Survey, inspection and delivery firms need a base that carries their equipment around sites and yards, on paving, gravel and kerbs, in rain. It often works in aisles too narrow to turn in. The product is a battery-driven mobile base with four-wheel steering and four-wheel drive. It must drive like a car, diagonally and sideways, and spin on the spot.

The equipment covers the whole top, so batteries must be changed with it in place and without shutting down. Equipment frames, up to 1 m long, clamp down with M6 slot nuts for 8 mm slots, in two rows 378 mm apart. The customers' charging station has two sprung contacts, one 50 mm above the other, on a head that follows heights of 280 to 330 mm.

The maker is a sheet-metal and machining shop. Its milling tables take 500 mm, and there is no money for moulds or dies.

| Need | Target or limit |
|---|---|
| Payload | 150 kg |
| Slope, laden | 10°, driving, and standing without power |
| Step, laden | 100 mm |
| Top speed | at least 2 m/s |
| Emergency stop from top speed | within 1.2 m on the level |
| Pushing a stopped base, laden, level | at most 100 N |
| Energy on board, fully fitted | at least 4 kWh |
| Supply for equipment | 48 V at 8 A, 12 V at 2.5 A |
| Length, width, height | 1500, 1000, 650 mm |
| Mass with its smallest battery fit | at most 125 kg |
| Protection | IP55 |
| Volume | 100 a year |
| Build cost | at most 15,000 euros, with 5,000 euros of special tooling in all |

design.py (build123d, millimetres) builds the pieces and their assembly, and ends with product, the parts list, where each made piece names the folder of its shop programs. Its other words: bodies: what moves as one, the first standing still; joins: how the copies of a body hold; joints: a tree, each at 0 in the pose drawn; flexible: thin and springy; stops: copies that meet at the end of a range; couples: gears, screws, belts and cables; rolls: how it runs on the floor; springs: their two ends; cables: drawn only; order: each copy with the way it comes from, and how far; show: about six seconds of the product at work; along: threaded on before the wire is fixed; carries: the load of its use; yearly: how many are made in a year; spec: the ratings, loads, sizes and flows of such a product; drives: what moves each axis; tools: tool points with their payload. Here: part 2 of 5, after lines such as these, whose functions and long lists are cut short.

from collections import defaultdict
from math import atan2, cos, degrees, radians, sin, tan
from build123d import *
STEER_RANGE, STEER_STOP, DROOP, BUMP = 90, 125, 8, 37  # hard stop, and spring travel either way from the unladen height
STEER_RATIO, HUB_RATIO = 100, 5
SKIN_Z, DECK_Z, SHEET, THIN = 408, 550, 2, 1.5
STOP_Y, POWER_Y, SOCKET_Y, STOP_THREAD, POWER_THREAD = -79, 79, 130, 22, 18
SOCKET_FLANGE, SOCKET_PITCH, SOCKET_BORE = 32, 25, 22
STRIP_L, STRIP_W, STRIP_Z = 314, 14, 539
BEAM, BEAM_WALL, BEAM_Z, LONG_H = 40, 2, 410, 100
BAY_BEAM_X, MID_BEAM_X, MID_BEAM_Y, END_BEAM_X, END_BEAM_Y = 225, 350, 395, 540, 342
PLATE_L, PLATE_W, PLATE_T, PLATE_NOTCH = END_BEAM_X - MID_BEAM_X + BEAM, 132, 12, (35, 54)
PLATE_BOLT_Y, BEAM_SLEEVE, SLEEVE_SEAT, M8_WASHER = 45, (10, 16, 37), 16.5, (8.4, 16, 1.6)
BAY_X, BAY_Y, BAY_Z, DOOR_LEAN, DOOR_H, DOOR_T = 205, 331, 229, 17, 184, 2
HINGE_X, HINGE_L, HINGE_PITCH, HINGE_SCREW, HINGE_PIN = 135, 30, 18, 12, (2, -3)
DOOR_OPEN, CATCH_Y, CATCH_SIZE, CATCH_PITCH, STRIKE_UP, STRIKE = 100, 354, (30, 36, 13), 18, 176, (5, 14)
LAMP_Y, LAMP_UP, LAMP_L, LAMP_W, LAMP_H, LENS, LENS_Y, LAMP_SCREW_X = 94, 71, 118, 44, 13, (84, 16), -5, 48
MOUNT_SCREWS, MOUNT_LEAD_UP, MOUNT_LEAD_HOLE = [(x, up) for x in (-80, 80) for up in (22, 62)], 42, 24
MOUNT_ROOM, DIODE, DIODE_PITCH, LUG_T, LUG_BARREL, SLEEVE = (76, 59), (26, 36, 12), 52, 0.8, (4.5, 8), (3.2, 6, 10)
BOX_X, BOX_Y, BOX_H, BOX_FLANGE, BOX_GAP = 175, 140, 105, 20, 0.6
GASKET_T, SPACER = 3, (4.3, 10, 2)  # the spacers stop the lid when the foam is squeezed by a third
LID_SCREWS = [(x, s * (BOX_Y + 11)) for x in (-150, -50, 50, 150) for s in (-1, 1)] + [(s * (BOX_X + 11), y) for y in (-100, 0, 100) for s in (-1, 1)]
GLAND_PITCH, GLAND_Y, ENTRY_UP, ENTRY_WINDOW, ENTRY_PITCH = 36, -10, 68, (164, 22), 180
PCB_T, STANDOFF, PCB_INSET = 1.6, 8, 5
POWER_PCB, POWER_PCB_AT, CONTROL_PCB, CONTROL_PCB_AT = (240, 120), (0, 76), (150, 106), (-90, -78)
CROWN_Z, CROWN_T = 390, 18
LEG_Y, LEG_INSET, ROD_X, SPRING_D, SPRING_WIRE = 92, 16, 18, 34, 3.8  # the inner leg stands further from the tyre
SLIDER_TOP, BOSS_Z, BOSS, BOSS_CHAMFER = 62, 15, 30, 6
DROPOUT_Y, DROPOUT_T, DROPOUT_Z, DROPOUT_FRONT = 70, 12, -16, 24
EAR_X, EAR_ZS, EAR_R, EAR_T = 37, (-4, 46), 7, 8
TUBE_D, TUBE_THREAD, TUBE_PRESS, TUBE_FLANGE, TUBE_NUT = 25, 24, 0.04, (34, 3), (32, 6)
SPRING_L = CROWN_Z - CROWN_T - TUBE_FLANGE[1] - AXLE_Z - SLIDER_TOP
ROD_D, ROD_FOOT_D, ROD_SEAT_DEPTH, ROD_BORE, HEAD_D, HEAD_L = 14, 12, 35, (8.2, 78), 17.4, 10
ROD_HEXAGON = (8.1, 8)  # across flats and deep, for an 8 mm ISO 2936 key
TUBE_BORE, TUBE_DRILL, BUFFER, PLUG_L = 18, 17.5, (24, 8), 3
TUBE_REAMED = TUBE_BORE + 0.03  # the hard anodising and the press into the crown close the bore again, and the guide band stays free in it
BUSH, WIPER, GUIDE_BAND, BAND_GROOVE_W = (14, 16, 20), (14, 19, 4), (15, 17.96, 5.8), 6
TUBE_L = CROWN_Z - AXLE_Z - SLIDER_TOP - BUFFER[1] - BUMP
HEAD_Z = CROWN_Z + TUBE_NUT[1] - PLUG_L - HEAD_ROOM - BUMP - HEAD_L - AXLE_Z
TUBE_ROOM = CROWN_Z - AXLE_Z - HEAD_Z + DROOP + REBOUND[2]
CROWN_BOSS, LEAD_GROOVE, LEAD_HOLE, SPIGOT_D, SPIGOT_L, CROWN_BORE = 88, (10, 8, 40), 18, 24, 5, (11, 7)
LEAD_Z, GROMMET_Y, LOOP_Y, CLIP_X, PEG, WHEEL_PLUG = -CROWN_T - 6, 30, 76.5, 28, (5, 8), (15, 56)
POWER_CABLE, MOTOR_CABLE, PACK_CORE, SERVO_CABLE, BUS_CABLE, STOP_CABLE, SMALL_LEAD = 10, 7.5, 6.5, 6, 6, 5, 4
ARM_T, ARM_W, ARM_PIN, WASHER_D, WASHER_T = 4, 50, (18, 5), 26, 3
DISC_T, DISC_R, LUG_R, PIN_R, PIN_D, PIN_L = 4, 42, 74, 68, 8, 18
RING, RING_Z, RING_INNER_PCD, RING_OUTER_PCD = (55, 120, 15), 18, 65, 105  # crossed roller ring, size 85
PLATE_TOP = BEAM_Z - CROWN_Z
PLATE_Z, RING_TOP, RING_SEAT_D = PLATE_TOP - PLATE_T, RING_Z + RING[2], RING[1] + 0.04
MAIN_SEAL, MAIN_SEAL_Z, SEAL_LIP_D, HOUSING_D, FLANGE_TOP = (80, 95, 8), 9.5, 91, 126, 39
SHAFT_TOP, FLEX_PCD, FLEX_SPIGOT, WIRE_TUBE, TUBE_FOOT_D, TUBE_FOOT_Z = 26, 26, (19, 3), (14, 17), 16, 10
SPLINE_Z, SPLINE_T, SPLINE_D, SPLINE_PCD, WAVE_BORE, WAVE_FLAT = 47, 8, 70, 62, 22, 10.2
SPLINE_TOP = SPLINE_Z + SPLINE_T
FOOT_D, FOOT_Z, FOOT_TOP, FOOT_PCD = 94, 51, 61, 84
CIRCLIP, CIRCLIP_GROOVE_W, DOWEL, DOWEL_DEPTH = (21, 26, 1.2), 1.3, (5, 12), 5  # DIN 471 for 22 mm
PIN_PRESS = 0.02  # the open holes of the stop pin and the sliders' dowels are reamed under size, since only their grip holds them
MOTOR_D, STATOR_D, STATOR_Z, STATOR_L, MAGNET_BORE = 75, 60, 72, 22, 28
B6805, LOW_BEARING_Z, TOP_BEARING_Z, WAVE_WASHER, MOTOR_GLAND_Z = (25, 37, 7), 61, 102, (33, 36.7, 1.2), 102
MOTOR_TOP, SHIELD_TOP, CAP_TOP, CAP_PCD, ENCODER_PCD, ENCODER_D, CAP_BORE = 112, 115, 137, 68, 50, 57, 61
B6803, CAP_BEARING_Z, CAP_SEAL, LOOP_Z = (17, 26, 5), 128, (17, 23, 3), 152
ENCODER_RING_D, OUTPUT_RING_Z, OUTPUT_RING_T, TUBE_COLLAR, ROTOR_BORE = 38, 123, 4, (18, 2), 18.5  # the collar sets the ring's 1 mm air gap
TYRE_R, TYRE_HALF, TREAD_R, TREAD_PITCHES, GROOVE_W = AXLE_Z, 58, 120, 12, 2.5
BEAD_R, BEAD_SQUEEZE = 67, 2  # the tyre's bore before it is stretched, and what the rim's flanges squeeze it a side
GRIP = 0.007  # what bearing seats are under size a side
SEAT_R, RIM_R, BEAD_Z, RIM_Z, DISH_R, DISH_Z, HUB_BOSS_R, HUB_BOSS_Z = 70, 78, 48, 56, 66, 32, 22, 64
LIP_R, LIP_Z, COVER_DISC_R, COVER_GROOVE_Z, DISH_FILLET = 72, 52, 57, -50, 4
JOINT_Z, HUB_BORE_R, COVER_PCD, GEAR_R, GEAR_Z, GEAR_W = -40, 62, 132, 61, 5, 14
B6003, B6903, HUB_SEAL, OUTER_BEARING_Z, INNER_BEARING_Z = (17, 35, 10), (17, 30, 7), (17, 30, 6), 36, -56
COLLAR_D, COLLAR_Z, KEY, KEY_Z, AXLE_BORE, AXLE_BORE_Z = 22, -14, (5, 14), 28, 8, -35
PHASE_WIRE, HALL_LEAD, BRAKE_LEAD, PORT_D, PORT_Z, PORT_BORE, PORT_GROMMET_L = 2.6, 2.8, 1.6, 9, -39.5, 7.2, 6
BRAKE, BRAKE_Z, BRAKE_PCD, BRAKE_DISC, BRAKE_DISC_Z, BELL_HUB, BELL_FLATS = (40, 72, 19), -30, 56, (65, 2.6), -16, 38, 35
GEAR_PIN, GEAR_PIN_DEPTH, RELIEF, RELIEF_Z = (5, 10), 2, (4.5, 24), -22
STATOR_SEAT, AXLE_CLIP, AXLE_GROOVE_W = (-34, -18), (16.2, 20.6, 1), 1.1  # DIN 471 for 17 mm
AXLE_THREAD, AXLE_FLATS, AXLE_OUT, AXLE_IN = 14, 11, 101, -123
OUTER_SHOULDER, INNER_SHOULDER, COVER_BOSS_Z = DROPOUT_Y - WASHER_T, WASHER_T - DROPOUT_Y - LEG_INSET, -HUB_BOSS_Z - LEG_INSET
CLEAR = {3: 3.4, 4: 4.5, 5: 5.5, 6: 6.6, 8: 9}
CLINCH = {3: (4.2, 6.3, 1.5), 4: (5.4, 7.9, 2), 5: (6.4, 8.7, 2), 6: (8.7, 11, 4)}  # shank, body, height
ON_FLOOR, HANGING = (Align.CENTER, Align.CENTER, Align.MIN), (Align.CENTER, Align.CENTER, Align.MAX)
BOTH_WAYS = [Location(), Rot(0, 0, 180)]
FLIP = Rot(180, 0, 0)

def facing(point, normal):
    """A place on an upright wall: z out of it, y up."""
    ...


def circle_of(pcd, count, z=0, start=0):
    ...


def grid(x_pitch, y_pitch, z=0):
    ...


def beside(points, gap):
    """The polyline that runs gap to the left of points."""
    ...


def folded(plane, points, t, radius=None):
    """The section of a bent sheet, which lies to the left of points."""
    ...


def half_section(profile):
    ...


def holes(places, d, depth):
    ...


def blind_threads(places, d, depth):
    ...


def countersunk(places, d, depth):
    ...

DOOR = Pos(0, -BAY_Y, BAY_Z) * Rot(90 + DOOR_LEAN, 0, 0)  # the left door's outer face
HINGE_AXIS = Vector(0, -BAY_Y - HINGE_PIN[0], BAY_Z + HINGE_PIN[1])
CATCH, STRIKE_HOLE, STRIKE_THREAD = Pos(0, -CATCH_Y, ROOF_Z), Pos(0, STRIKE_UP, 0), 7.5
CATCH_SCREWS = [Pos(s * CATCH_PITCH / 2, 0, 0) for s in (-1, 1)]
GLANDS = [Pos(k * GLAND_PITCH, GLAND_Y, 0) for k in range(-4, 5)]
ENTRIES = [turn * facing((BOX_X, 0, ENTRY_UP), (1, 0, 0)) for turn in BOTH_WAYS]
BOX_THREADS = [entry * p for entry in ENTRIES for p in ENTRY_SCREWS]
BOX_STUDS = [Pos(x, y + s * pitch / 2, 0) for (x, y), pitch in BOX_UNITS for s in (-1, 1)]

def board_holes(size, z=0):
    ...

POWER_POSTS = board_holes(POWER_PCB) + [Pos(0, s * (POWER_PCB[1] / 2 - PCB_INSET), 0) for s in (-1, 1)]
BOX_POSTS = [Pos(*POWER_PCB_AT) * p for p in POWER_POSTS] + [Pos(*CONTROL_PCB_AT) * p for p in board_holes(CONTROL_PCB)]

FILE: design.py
def make_electronics_box():
    bend = 2 * THIN
    with BuildPart() as box:
        for plane, half, length in ((Plane.YZ, BOX_Y, BOX_X), (Plane.XZ, BOX_X, BOX_Y)):
            wall = [(half, 0), (half, BOX_H - THIN), (half + BOX_FLANGE, BOX_H - THIN)]
            extrude(folded(plane, [(-u, z) for u, z in wall[::-1]] + wall, THIN), length - bend - 1, both=True)
        with Locations((0, BOX_Y - THIN / 2, BOX_H / 2), (0, THIN / 2 - BOX_Y, BOX_H / 2)):
            Box(2 * (BOX_X - THIN - BOX_GAP), THIN, BOX_H - 3 * bend)
        with Locations((BOX_X - THIN / 2, 0, BOX_H / 2), (THIN / 2 - BOX_X, 0, BOX_H / 2)):
            Box(THIN, 2 * (BOX_Y - THIN - BOX_GAP), BOX_H - 3 * bend)
        with BuildSketch(*[Plane(p) for p in ENTRIES]):
            RectangleRounded(*ENTRY_WINDOW, 4)
        extrude(amount=-THIN, mode=Mode.SUBTRACT)
        holes(BOX_THREADS, CLINCH[3][0], THIN)
        holes([Pos(x, y, BOX_H) for x, y in LID_SCREWS], CLINCH[4][0], THIN)
        holes([p * FLIP for p in GLANDS], 16.4, THIN)
        holes([p * FLIP for p in BOX_POSTS], 4.2, THIN)
        holes([p * FLIP for p in BOX_STUDS], 4, THIN)
    return box.part


BOX_CORNERS = [Pos(x * BOX_X, y * BOX_Y, 0) * Rot(0, 0, 90 * k) for k, (x, y) in enumerate(((1, 1), (-1, 1), (-1, -1), (1, -1)))]


def make_corner_seal():
    with BuildPart() as bead:
        with Locations((-3, -3, 0)):
            Cylinder(7.5, BOX_H, align=ON_FLOOR)
        add(BOX_CORNERS[0].inverse() * make_electronics_box(), mode=Mode.SUBTRACT)
    return bead.part


def lid_outline(hole):
    with BuildSketch() as outline:
        RectangleRounded(2 * (BOX_X + BOX_FLANGE), 2 * (BOX_Y + BOX_FLANGE), 20)
        with Locations(*LID_SCREWS):
            Circle(hole / 2, mode=Mode.SUBTRACT)
    return outline.sketch


def make_box_lid():
    with BuildPart() as lid:
        extrude(lid_outline(CLEAR[4]), THIN)
    return lid.part


def make_lid_gasket():
    with BuildPart() as gasket:
        extrude(lid_outline(SPACER[1] + 0.5), GASKET_T)
        with BuildSketch():
            RectangleRounded(2 * BOX_X - 10, 2 * BOX_Y - 10, 5)
        extrude(amount=GASKET_T, mode=Mode.SUBTRACT)
    return gasket.part


def bare_board(size, posts):
    with BuildPart() as board:
        Box(*size, PCB_T, align=ON_FLOOR)
        holes([p * FLIP for p in posts], 3.2, PCB_T)
    return board.part


def make_power_board():
    return bare_board(POWER_PCB, POWER_POSTS)


def make_controller_board():
    return bare_board(CONTROL_PCB, board_holes(CONTROL_PCB))


# ---- Steering unit. Profiles are (radius, z, chamfer).

PLATE_BOLTS = grid(END_BEAM_X - MID_BEAM_X, 2 * PLATE_BOLT_Y, PLATE_TOP)
STOP_PIN_HOLE, RING_SCREWS = Pos(PIN_R, 0, PLATE_TOP), circle_of(RING_OUTER_PCD, 8, start=22.5)


def make_corner_plate():
    """Machined on its own, and bolted under two cross beams with the finished corner on it."""
    with BuildPart() as plate:
        with BuildSketch(Plane.XY.offset(PLATE_Z)) as outline:
            Rectangle(PLATE_L, PLATE_W)
            chamfer(outline.vertices(), 12)
            with Locations((-PLATE_L / 2, 0), (PLATE_L / 2, 0)):
                RectangleRounded(2 * PLATE_NOTCH[0], PLATE_NOTCH[1], 15, mode=Mode.SUBTRACT)
            Circle(SEAL_LIP_D / 2, mode=Mode.SUBTRACT)
        extrude(amount=PLATE_T)
        holes([Pos(0, 0, PLATE_TOP)], RING_SEAT_D, PLATE_TOP - RING_Z)
        holes([Pos(0, 0, PLATE_TOP)], MAIN_SEAL[1], PLATE_TOP - MAIN_SEAL_Z)
        holes([Pos(0, 0, RING_Z) * p for p in RING_SCREWS], 5, PLATE_T)
        holes(PLATE_BOLTS, 8, PLATE_T)
        holes([STOP_PIN_HOLE], PIN_D - PIN_PRESS, PLATE_T)
    return plate.part


BEARING_HOUSING = [
    (RING_SEAT_D / 2, PLATE_TOP + 0.5, 0.6), (HOUSING_D / 2, PLATE_TOP + 0.5, 0.3), (HOUSING_D / 2, FLANGE_TOP, 1), (FOOT_D / 2, FLANGE_TOP),
    (FOOT_D / 2, FOOT_Z, 0.5), (SPLINE_D / 2, FOOT_Z, 0.5), (SPLINE_D / 2, SPLINE_Z), (27, SPLINE_Z, 0.5), (27, RING_TOP + 1, 0.5),
    (FOOT_D / 2, RING_TOP + 1), (FOOT_D / 2, RING_TOP), (RING_SEAT_D / 2, RING_TOP)]
SPLINE_SCREWS, FOOT_SCREWS = circle_of(SPLINE_PCD, 12, SPLINE_Z), circle_of(FOOT_PCD, 6, FOOT_Z, 30)
M3_THREAD, FOOT_THREAD = 9, 11.5


def make_bearing_housing():
    """Sits on the roller ring and centres the circular spline, which is meshed in the open before the motor goes on."""
    with BuildPart() as housing:
        revolve(half_section(BEARING_HOUSING))
        holes([Pos(0, 0, FLANGE_TOP) * p for p in RING_SCREWS], CLEAR[5], FLANGE_TOP - RING_TOP)
        blind_threads(SPLINE_SCREWS, 3, M3_THREAD)
        blind_threads(FOOT_SCREWS, 4, FOOT_THREAD)
    return housing.part


SPIGOT_TOP = SHAFT_TOP + FLEX_SPIGOT[1]
STEERING_SHAFT = [
    (WIRE_TUBE[0] / 2, 1 - SPIGOT_L, 1), (SPIGOT_D / 2 - 0.02, 1 - SPIGOT_L, 0.5), (SPIGOT_D / 2 - 0.02, DISC_T), (MAIN_SEAL[0] / 2, DISC_T, 0.5),
    (MAIN_SEAL[0] / 2, RING_Z, 1), (RING[0] / 2, RING_Z), (RING[0] / 2, SHAFT_TOP, 0.5), (FLEX_SPIGOT[0] / 2 - 0.005, SHAFT_TOP),
    (FLEX_SPIGOT[0] / 2 - 0.005, SPIGOT_TOP, 0.3), (TUBE_FOOT_D / 2, SPIGOT_TOP, 0.3), (TUBE_FOOT_D / 2, TUBE_FOOT_Z), (WIRE_TUBE[0] / 2, TUBE_FOOT_Z)]
CROWN_SCREWS, DOWELS = circle_of(RING_INNER_PCD, 8, start=22.5), circle_of(RING_INNER_PCD, 2)
SHAFT_DOWELS = [Pos(0, 0, DISC_T) * p * FLIP for p in DOWELS]
FLEX_SCREWS, FLEX_THREAD = circle_of(FLEX_PCD, 10, SHAFT_TOP), 9.5


def make_steering_shaft():
    """Its upper spigot centres the flexspline."""
    with BuildPart() as shaft:
        revolve(half_section(STEERING_SHAFT))
        holes([Pos(0, 0, RING_Z) * p for p in CROWN_SCREWS], CLEAR[5], RING_Z - DISC_T)
        holes(SHAFT_DOWELS, DOWEL[0] + 0.1, DOWEL_DEPTH)
        blind_threads(FLEX_SCREWS, 4, FLEX_THREAD)
    return shaft.part


WIRE_TUBE_TOP = CAP_TOP + 1
WIRE_TUBE_PROFILE = [
    (WIRE_TUBE[0] / 2, TUBE_FOOT_Z), (TUBE_FOOT_D / 2 + 0.02, TUBE_FOOT_Z, 0.3), (TUBE_FOOT_D / 2 + 0.02, SPIGOT_TOP + 1),
    (WIRE_TUBE[1] / 2, SPIGOT_TOP + 2), (WIRE_TUBE[1] / 2, OUTPUT_RING_Z - TUBE_COLLAR[1] - 1), (TUBE_COLLAR[0] / 2, OUTPUT_RING_Z - TUBE_COLLAR[1]),
    (TUBE_COLLAR[0] / 2, OUTPUT_RING_Z), (WIRE_TUBE[1] / 2, OUTPUT_RING_Z), (WIRE_TUBE[1] / 2, WIRE_TUBE_TOP, 0.5), (WIRE_TUBE[0] / 2, WIRE_TUBE_TOP)]


def make_wire_tube():
    """Pressed into the steering shaft; a bearing in the cap centres it. The encoder ring sits on its collar, which passes through the motor."""
    with BuildPart() as tube:
        revolve(half_section(WIRE_TUBE_PROFILE))
    return tube.part


def make_stop_disc():
    """The ends of its lug are hollowed to the stop pin."""
    free = radians(STEER_STOP)
    with BuildPart() as disc:
        with BuildSketch():
            with BuildLine():
                tips = [(LUG_R * cos(free), s * LUG_R * sin(free)) for s in (1, -1)]
                Polyline(tips[1], (0, 0), tips[0])
                ThreePointArc(tips[0], (-LUG_R, 0), tips[1])
            make_face()
            with Locations(*[(PIN_R * cos(free), s * PIN_R * sin(free)) for s in (1, -1)]):
                Circle(PIN_D / 2, mode=Mode.SUBTRACT)
            Circle(DISC_R)
            Circle(SPIGOT_D / 2 + 0.15, mode=Mode.SUBTRACT)
        extrude(amount=DISC_T)
        holes([p * FLIP for p in CROWN_SCREWS], CLEAR[5], DISC_T)
        holes([p * FLIP for p in DOWELS], DOWEL[0] + 0.3, DISC_T)
    return disc.part


MOTOR_HOUSING = [
    (SPLINE_D / 2, FOOT_Z, 0.5), (FOOT_D / 2, FOOT_Z, 0.5), (FOOT_D / 2, FOOT_TOP, 0.5), (MOTOR_D / 2, FOOT_TOP),
    (MOTOR_D / 2, MOTOR_TOP, 0.3), (STATOR_D / 2, MOTOR_TOP, 0.5), (STATOR_D / 2, STATOR_Z), (28, STATOR_Z), (28, LOW_BEARING_Z + B6805[2]),
    (B6805[1] / 2 - GRIP, LOW_BEARING_Z + B6805[2], 0.5), (B6805[1] / 2 - GRIP, LOW_BEARING_Z), (17, LOW_BEARING_Z), (17, SPLINE_TOP + 3.5),
    (SPLINE_D / 2, SPLINE_TOP + 3.5)]
CAP_SCREWS = circle_of(CAP_PCD, 4, start=45)
MOTOR_GLAND = facing((-MOTOR_D / 2, 0, MOTOR_GLAND_Z), (-1, 0, 0))
ENCODER_SCREWS = circle_of(ENCODER_PCD, 2, start=90)
ENCODER_LEAD, LEAD_GROMMET = Pos(-ENCODER_PCD / 2, 0, SHIELD_TOP), (2, 5)


def make_motor_housing():
    with BuildPart() as housing:
        revolve(half_section(MOTOR_HOUSING))
        holes([p * FLIP for p in FOOT_SCREWS], CLEAR[4], FOOT_TOP - FOOT_Z)
        blind_threads([Pos(0, 0, MOTOR_TOP) * p for p in CAP_SCREWS], 3, M3_THREAD)
        holes([MOTOR_GLAND], 12, 10)
    return housing.part


ROTOR_TOP = SHIELD_TOP + 4
ROTOR_SHAFT = [
    (ROTOR_BORE / 2, SPLINE_Z - 3, 0.3), (WAVE_BORE / 2, SPLINE_Z - 3, 0.4), (WAVE_BORE / 2, SPLINE_TOP), (B6805[0] / 2, SPLINE_TOP, 0.4),
    (B6805[0] / 2, LOW_BEARING_Z + B6805[2]), (MAGNET_BORE / 2, LOW_BEARING_Z + B6805[2], 0.3), (MAGNET_BORE / 2, TOP_BEARING_Z, 0.3),
    (B6805[0] / 2, TOP_BEARING_Z), (B6805[0] / 2, SHIELD_TOP + 1, 0.4), (WAVE_BORE / 2, SHIELD_TOP + 1), (WAVE_BORE / 2, ROTOR_TOP, 0.4),
    (ROTOR_BORE / 2, ROTOR_TOP, 0.3)]

def make_rotor_shaft():
    with BuildPart() as shaft:
        revolve(half_section(ROTOR_SHAFT))
        add(ring(*CIRCLIP[:2], CIRCLIP_GROOVE_W, SPLINE_Z - CIRCLIP_GROOVE_W), mode=Mode.SUBTRACT)
        with Locations((WAVE_FLAT, 0, SPLINE_TOP)):
            Box(WAVE_BORE, WAVE_BORE, 2 * SPLINE_T, align=(Align.MIN, Align.CENTER, Align.MAX), mode=Mode.SUBTRACT)
    return shaft.part


WASHER_Z = TOP_BEARING_Z + B6805[2]
SHIELD_STEP, SHIELD_RIM = MOTOR_TOP - 3, SHIELD_TOP + 2  # the rim centres the read head inside it and the cap outside it
END_SHIELD = [
    (B6805[1] / 2 + 0.01, TOP_BEARING_Z, 0.5), (21, TOP_BEARING_Z, 0.5), (21, SHIELD_STEP), (STATOR_D / 2 - 0.02, SHIELD_STEP, 0.5),
    (STATOR_D / 2 - 0.02, MOTOR_TOP), (MOTOR_D / 2, MOTOR_TOP, 0.3), (MOTOR_D / 2, SHIELD_TOP, 0.3), (CAP_BORE / 2 - 0.02, SHIELD_TOP),
    (CAP_BORE / 2 - 0.02, SHIELD_RIM, 0.4), (ENCODER_D / 2 + 0.02, SHIELD_RIM, 0.4), (ENCODER_D / 2 + 0.02, SHIELD_TOP), (16, SHIELD_TOP, 0.3),
    (16, WASHER_Z + WAVE_WASHER[2]), (B6805[1] / 2 + 0.01, WASHER_Z + WAVE_WASHER[2])]


def make_end_shield():
    with BuildPart() as shield:
        revolve(half_section(END_SHIELD))
        holes([Pos(0, 0, SHIELD_TOP) * p for p in CAP_SCREWS], CLEAR[3], SHIELD_TOP - MOTOR_TOP)
        holes([Pos(0, 0, SHIELD_TOP) * p for p in ENCODER_SCREWS], 3, SHIELD_TOP - SHIELD_STEP)
        holes([ENCODER_LEAD], LEAD_GROMMET[1], SHIELD_TOP - SHIELD_STEP)
    return shield.part


ENCODER_CAP = [
    (CAP_BORE / 2, SHIELD_TOP, 0.5), (MOTOR_D / 2, SHIELD_TOP, 0.3), (MOTOR_D / 2, CAP_TOP, 0.5), (CAP_SEAL[1] / 2, CAP_TOP, 0.4),
    (CAP_SEAL[1] / 2, CAP_TOP - CAP_SEAL[2]), (11, CAP_TOP - CAP_SEAL[2]), (11, CAP_BEARING_Z + B6803[2]), (B6803[1] / 2 - GRIP, CAP_BEARING_Z + B6803[2]),
    (B6803[1] / 2 - GRIP, CAP_BEARING_Z, 0.4), (CAP_BORE / 2, CAP_BEARING_Z)]


def make_encoder_cap():
    with BuildPart() as cap:
        revolve(half_section(ENCODER_CAP))
        holes([Pos(0, 0, CAP_TOP) * p for p in CAP_SCREWS], CLEAR[3], CAP_TOP - SHIELD_TOP)
    return cap.part


# ---- Fork

GUIDES = [Pos(0, LEG_INSET / 2, 0) * p for p in grid(2 * ROD_X, 2 * LEG_Y + LEG_INSET)]
CLIP_HOLES = [Pos(s * CLIP_X, LOOP_Y, -CROWN_T) * FLIP for s in (-1, 1)]


def crown_outline():
    with BuildSketch() as outline:
        with Locations((0, LEG_INSET / 2)):
            RectangleRounded(2 * ROD_X + SPRING_D + 2, 2 * LEG_Y + LEG_INSET + SPRING_D + 2, SPRING_D / 2 + 1)
        Circle(CROWN_BOSS / 2)
        fillet([v for v in outline.vertices() if 1 < abs(v.Y) < CROWN_BOSS / 2], 12)
    return outline.sketch


def make_crown():
    with BuildPart() as crown:
        extrude(crown_outline(), -CROWN_T)
        holes(GUIDES, TUBE_D, CROWN_T)
        holes([Location()], SPIGOT_D, SPIGOT_L)
        holes([Location()], LEAD_HOLE, CROWN_T)
        holes(CROWN_SCREWS, CLEAR[5], CROWN_T)
        holes(DOWELS, DOWEL[0], DOWEL_DEPTH)
        holes([Pos(0, 0, -CROWN_T) * p * FLIP for p in CROWN_SCREWS], *CROWN_BORE)
        holes(CLIP_HOLES, PEG[0], PEG[1] + 1)
        with BuildSketch(Plane.XY.offset(-CROWN_T)):
            with Locations((0, LEAD_GROOVE[2] / 2)):
                SlotCenterToCenter(LEAD_GROOVE[2], LEAD_GROOVE[0], rotation=90)
        extrude(amount=LEAD_GROOVE[1], mode=Mode.SUBTRACT)
    return crown.part


# The ring nut on its thread clamps the crown against its flange, which is also the spring's seat
BUSH_Z, TUBE_SHOULDER, TUBE_TOP = WIPER[2] - TUBE_L, -3, TUBE_NUT[1]
GUIDE_TUBE = [
    (WIPER[1] / 2, -TUBE_L, 0.3), (BUFFER[0] / 2 - 0.25, -TUBE_L, 0.6), (BUFFER[0] / 2 - 0.25, -CROWN_T - 12), (TUBE_D / 2, -CROWN_T - 10),
    (TUBE_D / 2, -CROWN_T - TUBE_FLANGE[1]), (TUBE_FLANGE[0] / 2, -CROWN_T - TUBE_FLANGE[1], 0.3), (TUBE_FLANGE[0] / 2, -CROWN_T, 0.3),
    ((TUBE_D + TUBE_PRESS) / 2, -CROWN_T), ((TUBE_D + TUBE_PRESS) / 2, TUBE_SHOULDER - 1), (TUBE_THREAD / 2, TUBE_SHOULDER), (TUBE_THREAD / 2, TUBE_TOP, 0.7),
    (TUBE_REAMED / 2, TUBE_TOP, 0.8), (TUBE_REAMED / 2, 1 - TUBE_ROOM), (TUBE_DRILL / 2, 1 - TUBE_ROOM), (TUBE_DRILL / 2, -TUBE_ROOM),
    (7.5, -TUBE_ROOM), (7.5, BUSH_Z + BUSH[2]), (BUSH[1] / 2, BUSH_Z + BUSH[2]), (BUSH[1] / 2, BUSH_Z, 0.3), (WIPER[1] / 2, BUSH_Z)]


def make_guide_tube():
    with BuildPart() as tube:
        revolve(half_section(GUIDE_TUBE))
    return tube.part


ROD_FOOT_Z, ROD_STEP_Z, ROD_THREAD = SLIDER_TOP - ROD_SEAT_DEPTH, SLIDER_TOP + 0.5, 15  # the screw draws the foot onto the floor of its seat
GUIDE_ROD = [
    (0, ROD_FOOT_Z), (ROD_FOOT_D / 2 - 0.02, ROD_FOOT_Z, 0.6), (ROD_FOOT_D / 2 - 0.02, ROD_STEP_Z), (ROD_D / 2 - 0.03, ROD_STEP_Z, 0.2),
    (ROD_D / 2 - 0.03, HEAD_Z), (HEAD_D / 2, HEAD_Z, 0.3), (HEAD_D / 2, HEAD_Z + HEAD_L, 0.5), (0, HEAD_Z + HEAD_L)]
BAND_Z = HEAD_Z + HEAD_L / 2


def make_guide_rod():
    """It runs in the bush and on the guide band in its head, 72 mm apart unladen and 95 laden; the steel never touches the tube.
    A key in the head's hexagon holds it, through the open tube, while the slider's screw is turned."""
    with BuildPart() as rod:
        revolve(half_section(GUIDE_ROD))
        blind_threads([Pos(0, 0, ROD_FOOT_Z) * FLIP], 6, ROD_THREAD)
        add(ring(GUIDE_BAND[0], TUBE_BORE, BAND_GROOVE_W, BAND_Z - BAND_GROOVE_W / 2), mode=Mode.SUBTRACT)
        holes([Pos(0, 0, HEAD_Z + HEAD_L)], *ROD_BORE)
        extrude(hex_socket(HEAD_Z + HEAD_L, *ROD_HEXAGON), ROD_HEXAGON[1], mode=Mode.SUBTRACT)
    return rod.part


def make_fork_spring():
    return ring(SPRING_D - 2 * SPRING_WIRE, SPRING_D, SPRING_L)


SLIDER_X, BOSS_FACE, AXLE_SLOT = ROD_X + BOSS / 2, LEG_Y + BOSS / 2, AXLE_THREAD + 0.2  # the slot is clear of the flats, and takes no torque
ARM_PINS = [Pos(s * ARM_PIN[0], ARM_PIN[1], 0) for s in (-1, 1)]


def slider_outline():
    """The dropout plate with its slot and the two caliper ears, as x and z."""
    with BuildSketch() as outline:
        (low, high), tip = EAR_ZS, EAR_X + EAR_R
        ears = [(tip, DROPOUT_Z), (tip, low + EAR_R), (SLIDER_X, low + 2 * EAR_R), (SLIDER_X, high - 2 * EAR_R), (tip, high - EAR_R), (tip, high + EAR_R)]
        Polygon((-DROPOUT_FRONT, DROPOUT_Z), *ears, (SLIDER_X, SLIDER_TOP), (-SLIDER_X, SLIDER_TOP), (-SLIDER_X, BOSS_Z), align=None)
        fillet([v for v in outline.vertices() if v.Y < SLIDER_TOP and v.X > -SLIDER_X], 6)
        with Locations((0, (AXLE_THREAD - SLIDER_TOP) / 2)):
            SlotOverall(SLIDER_TOP, AXLE_SLOT, rotation=90, mode=Mode.SUBTRACT)
    return outline.sketch


def slider_seats(hand, z):
    return [Pos(x, hand * LEG_Y, z) for x in (-ROD_X, ROD_X)]


def slider_pins(hand):
    return [facing((0, hand * (DROPOUT_Y + DROPOUT_T), 0), (0, hand, 0)) * p for p in ARM_PINS]


def slider(hand):
    with BuildPart() as leg:
        extrude(Plane.XZ.offset(-DROPOUT_Y) * slider_outline(), DROPOUT_T, dir=(0, 1, 0))
        with Locations((SLIDER_X, DROPOUT_Y + EAR_T, 0)):
            Box(BOSS, DROPOUT_T, 3 * SLIDER_TOP, align=(Align.MIN, Align.MIN, Align.CENTER), mode=Mode.SUBTRACT)
        with BuildSketch(Plane.XY.offset(BOSS_Z)) as bosses:
            with Locations((-ROD_X, BOSS_FACE), (ROD_X, BOSS_FACE)):
                Rectangle(BOSS, BOSS_FACE - DROPOUT_Y, align=(Align.CENTER, Align.MAX))
            chamfer(bosses.vertices().group_by(Axis.Y)[-1], BOSS_CHAMFER)
            with Locations((0, LEG_Y)):
                Rectangle(ROD_X, LEG_Y - DROPOUT_Y, align=(Align.CENTER, Align.MAX))
        extrude(amount=SLIDER_TOP - BOSS_Z)
        holes(slider_seats(1, SLIDER_TOP), ROD_FOOT_D, ROD_SEAT_DEPTH)
        countersunk([p * FLIP for p in slider_seats(1, BOSS_Z)], 6, SLIDER_TOP - BOSS_Z)
        holes([facing((EAR_X, DROPOUT_Y, z), (0, -1, 0)) for z in EAR_ZS], 5, EAR_T)
        holes(slider_pins(1), DOWEL[0] - PIN_PRESS, DROPOUT_T)
        if hand < 0:
            mirror(about=Plane.XZ, mode=Mode.REPLACE)
    return leg.part


def make_right_slider():
    return slider(1)


def make_left_slider():
    return slider(-1)


def axle_hole():
    with BuildSketch() as hole:
        Circle(AXLE_THREAD / 2 + 0.15)
        Rectangle(AXLE_FLATS + 0.2, 2 * AXLE_THREAD, mode=Mode.INTERSECT)
    return hole.sketch


def make_axle_washer():
    """Spreads the load of the axle's shoulder over the dropout, and grips it from the inside."""
    with BuildPart() as washer:
        with BuildSketch():
            Circle(WASHER_D / 2)
            add(axle_hole(), mode=Mode.SUBTRACT)
        extrude(amount=WASHER_T)
    return washer.part


def make_torque_arm():
    """Sits on the axle's plain flats and on two dowels of the slider: it takes the motor's torque, and keeps the axle in its slot."""
    with BuildPart() as arm:
        with BuildSketch() as outline:
            top = BOSS_Z - 2
            Polygon((-ARM_W / 2, top), (-ARM_W / 2, 1), (-9, -14), (9, -14), (ARM_W / 2, 1), (ARM_W / 2, top), align=None)
            fillet(outline.vertices(), 3)
            add(axle_hole(), mode=Mode.SUBTRACT)
        extrude(amount=ARM_T)
        holes([Pos(0, 0, ARM_T) * p for p in ARM_PINS], DOWEL[0] + 0.25, ARM_T)
    return arm.part


# ---- Wheel

SEAL_Z, BEARING_STEP = HUB_BOSS_Z - HUB_SEAL[2], OUTER_BEARING_Z + B6003[2]
HUB_SHELL = [
    (HUB_BORE_R, JOINT_Z, 0.8), (SEAT_R, JOINT_Z, 0.5), (SEAT_R, BEAD_Z), (RIM_R, BEAD_Z, 1), (RIM_R, RIM_Z, 2), (HUB_BOSS_R, RIM_Z),
    (HUB_BOSS_R, HUB_BOSS_Z, 1.5), (HUB_SEAL[1] / 2, HUB_BOSS_Z, 0.5), (HUB_SEAL[1] / 2, SEAL_Z), (13.5, SEAL_Z), (13.5, BEARING_STEP),
    (B6003[1] / 2 - GRIP, BEARING_STEP), (B6003[1] / 2 - GRIP, DISH_Z - 5, 0.5), (GEAR_R - 4, DISH_Z - 5), (GEAR_R - 4, GEAR_Z + GEAR_W),
    (GEAR_R, GEAR_Z + GEAR_W), (GEAR_R, GEAR_Z - 1), (HUB_BORE_R, GEAR_Z - 3)]
COVER_SCREWS, COVER_THREAD = [p * FLIP for p in circle_of(COVER_PCD, 6)], 11.5
GEAR_PINS = [Rot(0, 0, 120 * k + 30) * facing((SEAT_R, 0, GEAR_Z + GEAR_W / 2), (1, 0, 0)) for k in range(3)]  # they stand in the ring gear's keyways


def make_hub_shell():
    """Its seat is knurled for the tyre."""
    with BuildPart() as shell:
        revolve(half_section(HUB_SHELL))
        with BuildSketch(Plane.XZ) as dish:
            Polygon((HUB_BOSS_R, DISH_Z), (DISH_R, DISH_Z), (DISH_R, LIP_Z), (LIP_R, LIP_Z), (LIP_R, RIM_Z), (HUB_BOSS_R, RIM_Z), align=None)
            fillet(dish.vertices().group_by(Axis.Y)[0], DISH_FILLET)
        revolve(mode=Mode.SUBTRACT)
        blind_threads([Pos(0, 0, JOINT_Z) * p for p in COVER_SCREWS], 4, COVER_THREAD)
        add(ring(HUB_BORE_R, 2 * (HUB_BORE_R + RELIEF[0]), RELIEF[1], RELIEF_Z), mode=Mode.SUBTRACT)
        holes(GEAR_PINS, *GEAR_PIN)
    return shell.part


COVER_FLOOR = INNER_BEARING_Z + B6003[2]
HUB_COVER = [
    (HUB_SEAL[1] / 2, COVER_BOSS_Z, 0.5), (HUB_BOSS_R, COVER_BOSS_Z, 1.5), (HUB_BOSS_R, -RIM_Z), (RIM_R, -RIM_Z, 2), (RIM_R, -BEAD_Z, 1),
    (SEAT_R, -BEAD_Z), (SEAT_R, JOINT_Z, 0.5), (HUB_BORE_R - 0.03, JOINT_Z), (HUB_BORE_R - 0.03, JOINT_Z + 7, 0.6), (COVER_DISC_R, JOINT_Z + 7, 0.5),
    (COVER_DISC_R, COVER_FLOOR), (B6003[1] / 2 - GRIP, COVER_FLOOR, 0.5), (B6003[1] / 2 - GRIP, INNER_BEARING_Z), (13.5, INNER_BEARING_Z),
    (13.5, COVER_BOSS_Z + HUB_SEAL[2]), (HUB_SEAL[1] / 2, COVER_BOSS_Z + HUB_SEAL[2])]
ORING_CORD, ORING_GROOVE_R, ORING_Z, ORING_GROOVE_W = 1.5, HUB_BORE_R - 1.15, JOINT_Z + 3.5, 2.15


def make_hub_cover():
    with BuildPart() as cover:
        revolve(half_section(HUB_COVER))
        with BuildSketch(Plane.XZ):
            with Locations((COVER_DISC_R, COVER_GROOVE_Z)):
                Rectangle(LIP_R - COVER_DISC_R, RIM_Z + COVER_GROOVE_Z, align=(Align.MIN, Align.MAX))
            with Locations((ORING_GROOVE_R, ORING_Z)):
                Rectangle(2, ORING_GROOVE_W, align=(Align.MIN, Align.CENTER))
        revolve(mode=Mode.SUBTRACT)
        countersunk([Pos(0, 0, COVER_GROOVE_Z) * p for p in COVER_SCREWS], 4, JOINT_Z - COVER_GROOVE_Z)
    return cover.part


AXLE = [
    (AXLE_BORE / 2, AXLE_IN, 0.4), (5.2, AXLE_IN), (AXLE_THREAD / 2, AXLE_IN + 6), (AXLE_THREAD / 2, INNER_SHOULDER), (B6003[0] / 2, INNER_SHOULDER, 0.3),
    (B6003[0] / 2, COVER_FLOOR), (COLLAR_D / 2, COVER_FLOOR, 0.5), (COLLAR_D / 2, COLLAR_Z, 0.5), (B6003[0] / 2, COLLAR_Z),
    (B6003[0] / 2, OUTER_SHOULDER, 0.3), (AXLE_THREAD / 2, OUTER_SHOULDER), (AXLE_THREAD / 2, AXLE_OUT, 1.2), (0, AXLE_OUT), (0, AXLE_BORE_Z), (AXLE_BORE / 2, AXLE_BORE_Z)]
AXLE_PORT, KEYSEAT_X = facing((COLLAR_D / 2, 0, PORT_Z), (1, 0, 0)), B6003[0] / 2 - 3
KEYS, CARRIER_Z = [turn * facing((KEYSEAT_X, 0, KEY_Z), (1, 0, 0)) for turn in BOTH_WAYS], GEAR_Z + GEAR_W + 1.5  # the circlip lies above the planets


def make_axle():
    """Its collar is knurled under the stator."""
    with BuildPart() as axle:
        revolve(half_section(AXLE))
        with Locations(*[(s * AXLE_FLATS, 0, z) for s in (-1, 1) for z in (INNER_SHOULDER - 30, OUTER_SHOULDER + 30)]):
            Box(AXLE_FLATS, COLLAR_D, 60, mode=Mode.SUBTRACT)
        with BuildSketch(*[Plane(p) for p in KEYS]):
            SlotOverall(KEY[1], KEY[0], rotation=90)  # DIN 6885 keyseats
        extrude(amount=KEY[0], mode=Mode.SUBTRACT)
        add(ring(*AXLE_CLIP[:2], AXLE_GROOVE_W, CARRIER_Z - AXLE_GROOVE_W), mode=Mode.SUBTRACT)
        holes([AXLE_PORT], PORT_D, COLLAR_D / 2)
    return axle.part


# ---- Bought parts, modelled to their outside sizes

def ring(bore, outside, width, z=0):
    with BuildPart() as part:
        with BuildSketch(Plane.XY.offset(z)):
            Circle(outside / 2)
            Circle(bore / 2, mode=Mode.SUBTRACT)
        extrude(amount=width)
    return part.part


def revolved(profile):
    with BuildPart() as part:
        revolve(half_section(profile))
    return part.part


def across_tyre(half):
    return [*half, *[(r, -z) for r, z in half[::-1]]]


def tyre_section():
    shoulder = (TYRE_R - 8, 36)
    with BuildSketch(Plane.XZ) as section:
        with BuildLine():
            ThreePointArc(shoulder, (TYRE_R, 0), (shoulder[0], -shoulder[1]))
            for s in (1, -1):
                ThreePointArc((shoulder[0], s * shoulder[1]), (TYRE_R - 17, s * 49.5), (TREAD_R, s * TYRE_HALF))
            Polyline(*across_tyre([(TREAD_R, TYRE_HALF), (RIM_R + 2, TYRE_HALF - 3), (RIM_R + 0.2, BEAD_Z + BEAD_SQUEEZE), (BEAD_R, BEAD_Z + BEAD_SQUEEZE)]))
        make_face()
    return section.sketch


GROOVE_FLOOR = across_tyre([(SEAT_R, 56), (119, 56), (132, 47), (140.5, 33), (147, 12)])

# One pitch of the tread: each groove as (turn in degrees, [(along the tread, across it), ...])
TREAD = [(0, [(-13, 59), (-5, 45), (11, 21), (22, 19)]), (10, [(-13, 59), (-5, 45), (9, 25)]),
         (20, [(-13, 59), (-5, 45), (12, 19), (4, 6), (-13, 6), (-21, -6)])]


def tread_grooves():
    """The two halves of the tread lie half a pitch apart."""
    core = revolved(GROOVE_FLOOR).rotate(Axis.Z, 180)
    for k in range(2 * TREAD_PITCHES):
        for turn, line in TREAD:
            plane = Plane(Rot(0, 0, 2 + turn + 180 * k / TREAD_PITCHES) * Plane.YZ.offset(TREAD_R + 2).location)
            line = [(along, across * (-1) ** k) for along, across in line]
            corners = [plane.from_local_coords(p) for p in (*beside(line, -GROOVE_W / 2), *beside(line, GROOVE_W / 2)[::-1])]
            yield Solid.extrude(Face(Wire.make_polygon(corners)), plane.z_dir * (TYRE_R + 2 - TREAD_R)).cut(core)


def make_tyre():
    with BuildPart() as tyre:
        revolve(tyre_section())
    return tyre.part.cut(*tread_grooves())


BRAKE_SCREWS, BRAKE_PORT = circle_of(BRAKE_PCD, 3, BRAKE_Z, 60), Pos(BRAKE_PCD / 2, -6, BRAKE_Z)


def make_hub_stator():
    """Its carrier is a cup, in which the brake sits."""
    bore, (start, end), cup = COLLAR_D / 2 - 0.02, STATOR_SEAT, BRAKE[1] / 2 + 0.1
    with BuildPart() as stator:
        revolve(half_section([(bore, start), (38, start), (38, -43), (46, -43), (46, -38), (50, -38), (50, -14), (46, -14), (46, -9),
                              (cup, -9, 0.8), (cup, BRAKE_Z), (16, BRAKE_Z), (16, end), (bore, end)]))
        with Locations((0, 0, -26)), PolarLocations(50, 18):
            Box(7, 2.5, 24, mode=Mode.SUBTRACT)
        holes([*BRAKE_SCREWS, BRAKE_PORT], CLEAR[3], BRAKE_Z - start)
    return stator.part


def make_hub_rotor():
    """Two flats on its hub drive the brake's disc."""
    bore, hub, foot = B6903[1] / 2 - GRIP, BELL_HUB / 2, BRAKE_DISC_Z - 0.5
    with BuildPart() as bell:
        revolve(half_section([(bore, foot), (hub, foot, 0.8), (hub, -7), (53, -7), (53, -13), (50.5, -13), (50.5, -39), (56, -39), (56, -3), (hub, -3), (hub, 4), (bore, 4)]))
        with Locations((-BELL_FLATS, 0, foot), (BELL_FLATS, 0, foot)):
            Box(BELL_FLATS, BELL_HUB, 5, align=ON_FLOOR, mode=Mode.SUBTRACT)
    return bell.part


def make_brake_body():
    """Magnet, springs and armature under the disc, and the pressure plate over it."""
    bore, outside, height = BRAKE
    with BuildPart() as brake:
        add(ring(bore, outside, height, BRAKE_Z))
        add(ring(bore - 1, BRAKE_DISC[0] + 1, BRAKE_DISC[1] + 0.2, BRAKE_DISC_Z - 0.1), mode=Mode.SUBTRACT)
        holes([p * FLIP for p in BRAKE_SCREWS], 3, 8)
    return brake.part


def make_brake_disc():
    with BuildPart() as disc:
        with BuildSketch(Plane.XY.offset(BRAKE_DISC_Z)):
            Circle(BRAKE_DISC[0] / 2)
            with BuildSketch(mode=Mode.SUBTRACT):
                Circle(BELL_HUB / 2 + 0.05)
                Rectangle(BELL_FLATS + 0.06, 2 * BELL_HUB, mode=Mode.INTERSECT)
        extrude(amount=BRAKE_DISC[1])
    return disc.part


SUN_R, PLANET_PIN = 11.2, 10
PLANET_R = SUN_R * (HUB_RATIO - 1) / 2
PLANETS = circle_of(2 * (SUN_R + PLANET_R), 3, GEAR_Z + 1)


def make_sun_gear():
    return revolved([(9, 0.5), (B6903[1] / 2 + 0.02, 0.5), (B6903[1] / 2 + 0.02, 4), (SUN_R, 4), (SUN_R, GEAR_Z + GEAR_W), (9, GEAR_Z + GEAR_W)])


def make_planet_carrier():
    top, bore = CARRIER_Z, B6003[0] / 2 - GRIP
    with BuildPart() as carrier:
        revolve(half_section([(bore, top), (42, top), (42, top + 5), (14, top + 5), (14, OUTER_BEARING_Z - 2), (11.3, OUTER_BEARING_Z - 2),
                              (11.3, OUTER_BEARING_Z), (bore, OUTER_BEARING_Z)]))
        with Locations(*PLANETS):
            Cylinder(PLANET_PIN / 2, GEAR_W, align=ON_FLOOR)
            with Locations((0, 0, GEAR_W - 1)):
                Cylinder(PLANET_PIN / 2 + 2, 2, align=ON_FLOOR)
            with Locations((0, 0, -0.1)):
                Cylinder(PLANET_PIN / 2 + 2, 1, align=HANGING)
            Cylinder(PLANET_PIN / 2, 1, align=HANGING)
        with Locations(*[turn * Pos(KEYSEAT_X, 0, top) for turn in BOTH_WAYS]):
            Box(KEY[0] + 0.2, KEY[0] + 0.03, OUTER_BEARING_Z - top, align=(Align.MIN, Align.CENTER, Align.MIN), mode=Mode.SUBTRACT)
    return carrier.part


def make_planet_gear():
    return ring(PLANET_PIN + 0.06, 2 * PLANET_R - 0.6, GEAR_W - 1.1)


def make_ring_gear():
    """A slip fit: it is turned until its keyways find the pins, and pushed home on retaining compound."""
    with BuildPart() as gear:
        add(ring(2 * SUN_R * HUB_RATIO, 2 * GEAR_R - 0.04, GEAR_W, GEAR_Z))
        with Locations(*GEAR_PINS):
            Box(GEAR_PIN[0] + 0.06, GEAR_W, SEAT_R - GEAR_R + GEAR_PIN_DEPTH + 0.2, align=HANGING, mode=Mode.SUBTRACT)
    return gear.part


def make_key():
    with BuildPart() as key:
        with BuildSketch():
            SlotOverall(KEY[1], KEY[0], rotation=90)
        extrude(amount=KEY[0])
    return key.part


def split_ring(size, top, gap):
    with BuildPart() as clip:
        add(ring(*size, top - size[2]))
        with Locations((size[0] / 2, 0, top)):
            Box(8, gap, size[2], align=HANGING, mode=Mode.SUBTRACT)
    return clip.part


def circlip(size, top):
    with BuildPart() as clip:
        add(split_ring(size, top, 2))
        with Locations((size[0] / 2 + 1.5, -3, top), (size[0] / 2 + 1.5, 3, top)):
            Cylinder(1.9, size[2], align=HANGING)
    return clip.part


def make_o_ring():
    with BuildPart() as seal:
        Torus(ORING_GROOVE_R + ORING_CORD / 2, ORING_CORD / 2)
    return seal.part


def ball_track(size, r, play=0):
    low, high, out = 0.3 * size[2] - play, 0.7 * size[2] + play, r + 0.8
    return [(r + play, low), (out + play, low), (out + play, high), (r + play, high)]


def inner_ring(size, outside):
    bore, r, top = size[0] / 2, outside / 2, size[2]
    return revolved([(bore, 0), (r, 0), *ball_track(size, r), (r, top), (bore, top)])


def outer_ring(size, inside):
    r, top, bore = size[1] / 2, size[2], inside / 2 + 0.1
    return revolved([(bore, 0.3), (r - 2, 0.3), (r - 2, 0), (r, 0), (r, top), (r - 2, top), (r - 2, top - 0.3), (bore, top - 0.3), *ball_track(size, inside / 2, 0.1)[::-1]])


def make_roller_ring_inner():
    with BuildPart() as race:
        revolve(half_section([(RING[0] / 2, 0, 0.5), (39.5, 0), (39.5, 1), (42.4, 1), (42.4, RING[2] - 1), (39.5, RING[2] - 1), (39.5, RING[2]), (RING[0] / 2, RING[2], 0.5)]))
        holes([p * FLIP for p in CROWN_SCREWS], 5, RING[2])
    return race.part


def make_roller_ring_outer():
    with BuildPart() as race:
        revolve(half_section([(42.5, 1), (46.5, 1), (46.5, 0), (RING[1] / 2, 0, 0.6), (RING[1] / 2, RING[2], 0.6), (46.5, RING[2]), (46.5, RING[2] - 1), (42.5, RING[2] - 1)]))
        holes([p * FLIP for p in RING_SCREWS], CLEAR[5], RING[2])
    return race.part


def make_flexspline():
    bore = FLEX_SPIGOT[0] / 2 + 0.005
    with BuildPart() as cup:
        revolve(half_section([(bore, SHAFT_TOP), (16.5, SHAFT_TOP), (16.5, SHAFT_TOP + 3), (25.2, SHAFT_TOP + 3), (25.2, SPLINE_TOP), (24.5, SPLINE_TOP),
                              (24.5, SHAFT_TOP + 4), (bore, SHAFT_TOP + 4)]))
        holes([p * FLIP for p in FLEX_SCREWS], CLEAR[4], 4)
    return cup.part


def make_circular_spline():
    with BuildPart() as spline:
        add(ring(50.8, SPLINE_D - 0.03, SPLINE_T, SPLINE_Z))
        holes([p * FLIP for p in SPLINE_SCREWS], CLEAR[3], SPLINE_T)
    return spline.part


def make_wave_generator():
    with BuildPart() as cam:
        add(ring(WAVE_BORE + 0.03, 48.6, SPLINE_T, SPLINE_Z))
        with Locations((WAVE_FLAT + 0.02, 0, SPLINE_Z)):
            Box(2, WAVE_BORE / 2, SPLINE_T, align=(Align.MIN, Align.CENTER, Align.MIN))
    return cam.part


def make_steering_stator():
    r, top = STATOR_D / 2 - 0.03, STATOR_Z + STATOR_L
    return revolved([(18.5, STATOR_Z), (20, STATOR_Z), (20, STATOR_Z - 3), (27, STATOR_Z - 3), (27, STATOR_Z), (r, STATOR_Z), (r, top), (27, top),
                     (27, top + 4), (20, top + 4), (20, top), (18.5, top)])


def make_steering_rotor():
    return ring(MAGNET_BORE + 0.06, 36, STATOR_L, STATOR_Z)


def make_encoder_head():
    with BuildPart() as head:
        revolve(half_section([(21, SHIELD_TOP), (ENCODER_D / 2, SHIELD_TOP), (ENCODER_D / 2, ROTOR_TOP + 3), (9.5, ROTOR_TOP + 3), (9.5, ROTOR_TOP + 1), (21, ROTOR_TOP + 1)]))
        holes([Pos(0, 0, SHIELD_TOP) * p * FLIP for p in ENCODER_SCREWS], CLEAR[3], 8)
    return head.part


def make_motor_encoder_ring():
    return ring(WAVE_BORE + 0.06, ENCODER_RING_D, 3, SHIELD_TOP + 1)


RING_SET_SCREWS = [Rot(0, 0, a) * facing((ENCODER_RING_D / 2, 0, OUTPUT_RING_Z + OUTPUT_RING_T / 2), (1, 0, 0)) for a in (-45, 45)]
RING_WALL, RING_SCREW_L = (ENCODER_RING_D - WIRE_TUBE[1]) / 2, 10


def make_output_encoder_ring():
    """Two set screws hold it, so that it comes off when the motor has to."""
    with BuildPart() as hub:
        add(ring(WIRE_TUBE[1] + 0.04, ENCODER_RING_D, OUTPUT_RING_T, OUTPUT_RING_Z))
        holes(RING_SET_SCREWS, 2.5, RING_WALL + 1)
    return hub.part


def make_tube_plug():
    return revolved([(1, -PLUG_L), (TUBE_BORE / 2 + 0.045, -PLUG_L, 0.5), (TUBE_BORE / 2 + 0.045, 0), (1, 0)])

def make_tube_nut():
    with BuildPart() as part:
        add(ring(TUBE_THREAD, *TUBE_NUT))
        with PolarLocations(TUBE_NUT[0] / 2, 4):
            Box(3, 4, TUBE_NUT[1], align=ON_FLOOR, mode=Mode.SUBTRACT)
    return part.part


def make_tube_bush():
    """Its arm points to -y and grips the cable, which so turns with the fork and is not twisted."""
    bore, seat, high = WIRE_TUBE[0] / 2 - 1.2, WIRE_TUBE[0] / 2 + 0.04, LOOP_Z - WIRE_TUBE_TOP
    with BuildPart() as bush:
        revolve(half_section([(bore, -10), (seat, -10, 0.5), (seat, 0), (WIRE_TUBE[1] / 2, 0), (WIRE_TUBE[1] / 2, 2), (bore, 2, 1)]))
        with Locations((0, -seat, 0)):
            Box(8, 29 - seat, 2, align=(Align.CENTER, Align.MAX, Align.MIN))
        with BuildSketch(Plane.XZ.offset(24)):
            Rectangle(8, high, align=(Align.CENTER, Align.MIN))
            with Locations((0, high)):
                Circle(MOTOR_CABLE / 2 + 1.5)
                Circle(MOTOR_CABLE / 2, mode=Mode.SUBTRACT)
        extrude(amount=5)
    return bush.part


def make_axle_boot():
    """Its cone lies on the axle's; z = 0 is the axle's end."""
    return revolved([(MOTOR_CABLE / 2, -2), (6, -2, 0.6), (8, 5), (6.7, 5), (5.2, 0), (MOTOR_CABLE / 2, 0)])


def make_chin_grommet():
    r = MOUNT_LEAD_HOLE / 2
    return revolved([(r - 3, 2), (r + 3, 2, 0.8), (r + 3, 0), (r, 0), (r, -SHEET), (r + 1, -SHEET), (r, -SHEET - 2), (r - 3, -SHEET - 2)])


def make_cable_lug():
    d, length = LUG_BARREL
    with BuildPart() as lug:
        with BuildSketch():
            Circle(3.3)
            Rectangle(length, d - 1, align=(Align.MIN, Align.CENTER))
            Circle(1.6, mode=Mode.SUBTRACT)
        extrude(amount=LUG_T)
        with BuildSketch(Plane.YZ.offset(5.5)):
            with Locations((0, d / 2 - 0.2)):
                Circle(d / 2)
        extrude(amount=length)
    return lug.part


def make_cable_grommet():
    """z = 0 is the cable's middle."""
    up = LEAD_GROOVE[1] - CROWN_T - LEAD_Z
    with BuildPart() as grommet:
        with Locations((0, 0, up)):
            Box(LEAD_GROOVE[0], 5, up + MOTOR_CABLE / 2 + 2.5, align=HANGING)
        Cylinder(MOTOR_CABLE / 2, 6, rotation=(90, 0, 0), mode=Mode.SUBTRACT)
    return grommet.part


def make_loop_clip():
    """Its peg points to -z."""
    high = -CROWN_T - LEAD_Z
    with BuildPart() as clip:
        with BuildSketch(Plane.YZ):
            Rectangle(8, high, align=(Align.CENTER, Align.MIN))
            with Locations((0, high)):
                Circle(MOTOR_CABLE / 2 + 1.5)
                Circle(MOTOR_CABLE / 2, mode=Mode.SUBTRACT)
        extrude(amount=3.5, both=True)
        Cylinder(PEG[0] / 2 + 0.04, PEG[1], align=HANGING)
    return clip.part


def make_wheel_plug():
    """Plug and socket, mated, along y; the socket's peg points to -z."""
    high, (d, length) = DROPOUT_Y + LEG_INSET - LOOP_Y, WHEEL_PLUG
    with BuildPart() as plug:
        with Locations((0, 0, high)):
            Cylinder(d / 2, length - 20, rotation=(90, 0, 0))
            Cylinder(d / 2 - 2.5, length, rotation=(90, 0, 0))
        Box(9, 12, high, align=ON_FLOOR)
        Cylinder(PEG[0] / 2 + 0.04, PEG[1], align=HANGING)
    return plug.part


def make_cable_clip():
    with BuildPart() as clip:
        Box(24, 18, 2, align=HANGING)
        with BuildSketch(Plane.XZ):
            Rectangle(4, BEAM / 2, align=(Align.CENTER, Align.MAX))
            with Locations((0, -BEAM / 2)):
                Circle(MOTOR_CABLE / 2 + 2)
                Circle(MOTOR_CABLE / 2, mode=Mode.SUBTRACT)
        extrude(amount=5, both=True)
    return clip.part


def hex_socket(z, across, depth):
    with BuildSketch(Plane.XY.offset(z - depth)) as socket:
        RegularPolygon(across / 2, 6, major_radius=False)
    return socket.sketch


def screw(head, d, length, across):
    """A shank with the head's profile on it, and a hexagon socket."""
    top = head[-1][1]
    with BuildPart() as part:
        revolve(half_section([(0, -length), (d / 2, -length, 0.1 * d), *head, (0, top)]))
        extrude(hex_socket(top, across, 0.35 * d), 0.35 * d, mode=Mode.SUBTRACT)
    return part.part


def cap_screw(d, length):
    head, across = {3: (5.5, 2.5), 4: (7, 3), 5: (8.5, 4), 8: (13, 6)}[d]
    return screw([(d / 2, 0), (head / 2, 0), (head / 2, d, 0.1 * d)], d, length, across)


def make_crown_screw():
    """Its origin is under its captive washer."""
    return screw([(2.5, 0), (5, 0), (5, 1), (4.25, 1), (4.25, 6, 0.5)], 5, 39, 4)


def set_screw(d, length):
    return screw([(d / 2, 0)], d, length, d / 2)


def button_screw(d, length):
    head, across = {3: (5.7, 2), 4: (7.6, 2.5), 5: (9.5, 3), 6: (10.5, 4)}[d]
    return screw([(d / 2, 0), (head / 2, 0), (head / 2, 0.08 * d), (0.42 * head, 0.3 * d), (0.4 * d, 0.55 * d)], d, length, across)


def countersunk_screw(d, length):
    return screw([(d / 2, -0.62 * d), (1.12 * d, 0)], d, length, {3: 2, 4: 2.5, 5: 3, 6: 4}[d])


def tapping_screw(d, length):
    return revolved([(0, -length), (0.1 * d, -length), (d / 2, 0.8 * d - length), (d / 2, 0), (0.95 * d, 0), (0.95 * d, 0.83 * d, 0.3 * d), (0, 0.83 * d)])


def nut(d, across, height):
    with BuildPart() as part:
        with BuildSketch():
            RegularPolygon(across / 2, 6, major_radius=False)
        extrude(amount=height)
        revolve(half_section([(d / 2, 0), (0.6 * across, 0, 0.06 * across), (0.6 * across, height, 0.06 * across), (d / 2, height)]), mode=Mode.INTERSECT)
    return part.part


def lock_nut(d, across, height, overall):
    with BuildPart() as part:
        add(nut(d, across, height))
        revolve(half_section([(d / 2, height), (0.47 * across, height), (0.47 * across, overall, 0.07 * across), (d / 2, overall)]))
    return part.part


def clinch_nut(d):
    shank, body, height = CLINCH[d]
    return revolved([(d / 2, -0.9), (shank / 2, -0.9), (shank / 2, 0), (body / 2, 0), (body / 2, height), (d / 2, height)])


def pin(d, length):
    return revolved([(0, 0), (d / 2, 0), (d / 2, length, 0.1 * d), (0, length)])


def gland(d, across, height, bore):
    with BuildPart() as part:
        revolve(half_section([(bore / 2, -8), (d / 2, -8), (d / 2, 5.5), (0.55 * across, 5.5), (0.55 * across, height, 2.5), (bore / 2, height)]))
        add(nut(d, across, 3.5))
    return part.part


def make_thumb_screw():
    return revolved([(0, -12), (3, -12, 0.6), (3, 0), (6, 0), (6, 10), (11, 10), (11, 15, 0.8), (0, 15)])


def panel_fitting(d, head, height, depth):
    return revolved([(0, -depth), (d / 2 - 1, -depth), (d / 2 - 1, -10), (d / 2, -10), (d / 2, 0), (head / 2, 0), (head / 2, height, 0.8), (0, height)])


SONAR_DEPTH, STOP_DEPTH, POWER_DEPTH, SOCKET_DEPTH, STOP_COLLAR = 18, 34, 26, 18, 9


def make_stop_head():
    return revolved([(0, STOP_COLLAR), (9, STOP_COLLAR), (9, 11), (15, 11), (15, 18), (13.5, 20.5), (9, 22), (0, 22.5)])


def make_power_button():
    with BuildPart() as button:
        add(panel_fitting(POWER_THREAD, 22, 2, POWER_DEPTH))
        add(ring(13, 15, 0.5, 1.5), mode=Mode.SUBTRACT)
    return button.part


def make_socket():
    with BuildPart() as socket:
        with BuildSketch():
            RectangleRounded(SOCKET_FLANGE, SOCKET_FLANGE, 4)
        extrude(amount=3)
        with Locations((0, 0, -SOCKET_DEPTH)):
            Cylinder(SOCKET_BORE / 2, SOCKET_DEPTH + 9, align=ON_FLOOR)
        with BuildSketch(Plane.XY.offset(8)) as cap:
            RegularPolygon(14.5, 6)
            fillet(cap.vertices(), 5)
        extrude(amount=10)
        chamfer(socket.faces().sort_by(Axis.Z)[-1].edges(), 1.2)
        with BuildSketch(Plane.XY.offset(3)):
            with Locations((0, SOCKET_FLANGE / 2 - 2)):
                RectangleRounded(17, 5, 2)  # the folded strap that keeps the cap
        extrude(amount=9)
        holes(grid(SOCKET_PITCH, SOCKET_PITCH, 3), CLEAR[3], 3)
    return socket.part


def make_light_strip():
    with BuildPart() as strip:
        with BuildSketch(Plane.XY.offset(-SHEET)):
            SlotOverall(STRIP_L + 8, STRIP_W + 4)
        extrude(amount=-5)
        with BuildSketch(Plane.XY.offset(-SHEET)):
            SlotOverall(STRIP_L, STRIP_W)
        extrude(amount=SHEET + 0.5)
    return strip.part


def make_lamp():
    with BuildPart() as lamp:
        with BuildSketch():
            SlotOverall(*LENS)
        extrude(amount=9)
        fillet(lamp.faces().sort_by(Axis.Z)[-1].edges(), 2)
    return lamp.part


def hinge_leaf(moving):
    """Half of a hinge about the x axis; the fixed leaf lies under the bay floor and the moving one on the door."""
    face = Pos(-HINGE_AXIS) * (DOOR if moving else Pos(0, -BAY_Y, BAY_Z) * Rot(0, 180, 0))
    knuckles = [(0, 14)] if moving else [(s * (HINGE_L / 2 - 3.9), 7.8) for s in (-1, 1)]
    with BuildPart() as leaf:
        with BuildSketch(Plane(face)):
            with Locations((0, 3)):
                RectangleRounded(HINGE_L, HINGE_SCREW + 2, 2, align=(Align.CENTER, Align.MIN))
            for x, length in knuckles:
                with Locations((x, -2)):
                    Rectangle(length, 8, align=(Align.CENTER, Align.MIN))
        extrude(amount=2)
        for x, length in knuckles:
            with Locations((x, 0, 0)):
                Cylinder(2.9, length, rotation=(0, 90, 0))
        Cylinder(1.5 + 0.02 * moving, HINGE_L, rotation=(0, 90, 0), mode=Mode.SUBTRACT if moving else Mode.ADD)
        holes([face * Pos(s * HINGE_PITCH / 2, HINGE_SCREW, 2) for s in (-1, 1)], CLEAR[3], 2)
    return leaf.part


def make_door_catch():
    """It hangs from the roof, above the packs. A push on the door lets the strike go, and its plunger throws the door 12 mm."""
    with BuildPart() as catch:
        Box(*CATCH_SIZE, align=HANGING)
        holes(CATCH_SCREWS, 3, 9)
        holes([CATCH.inverse() * DOOR * STRIKE_HOLE], STRIKE[0] + 2, DOOR_T + STRIKE[1] + 3)
    return catch.part
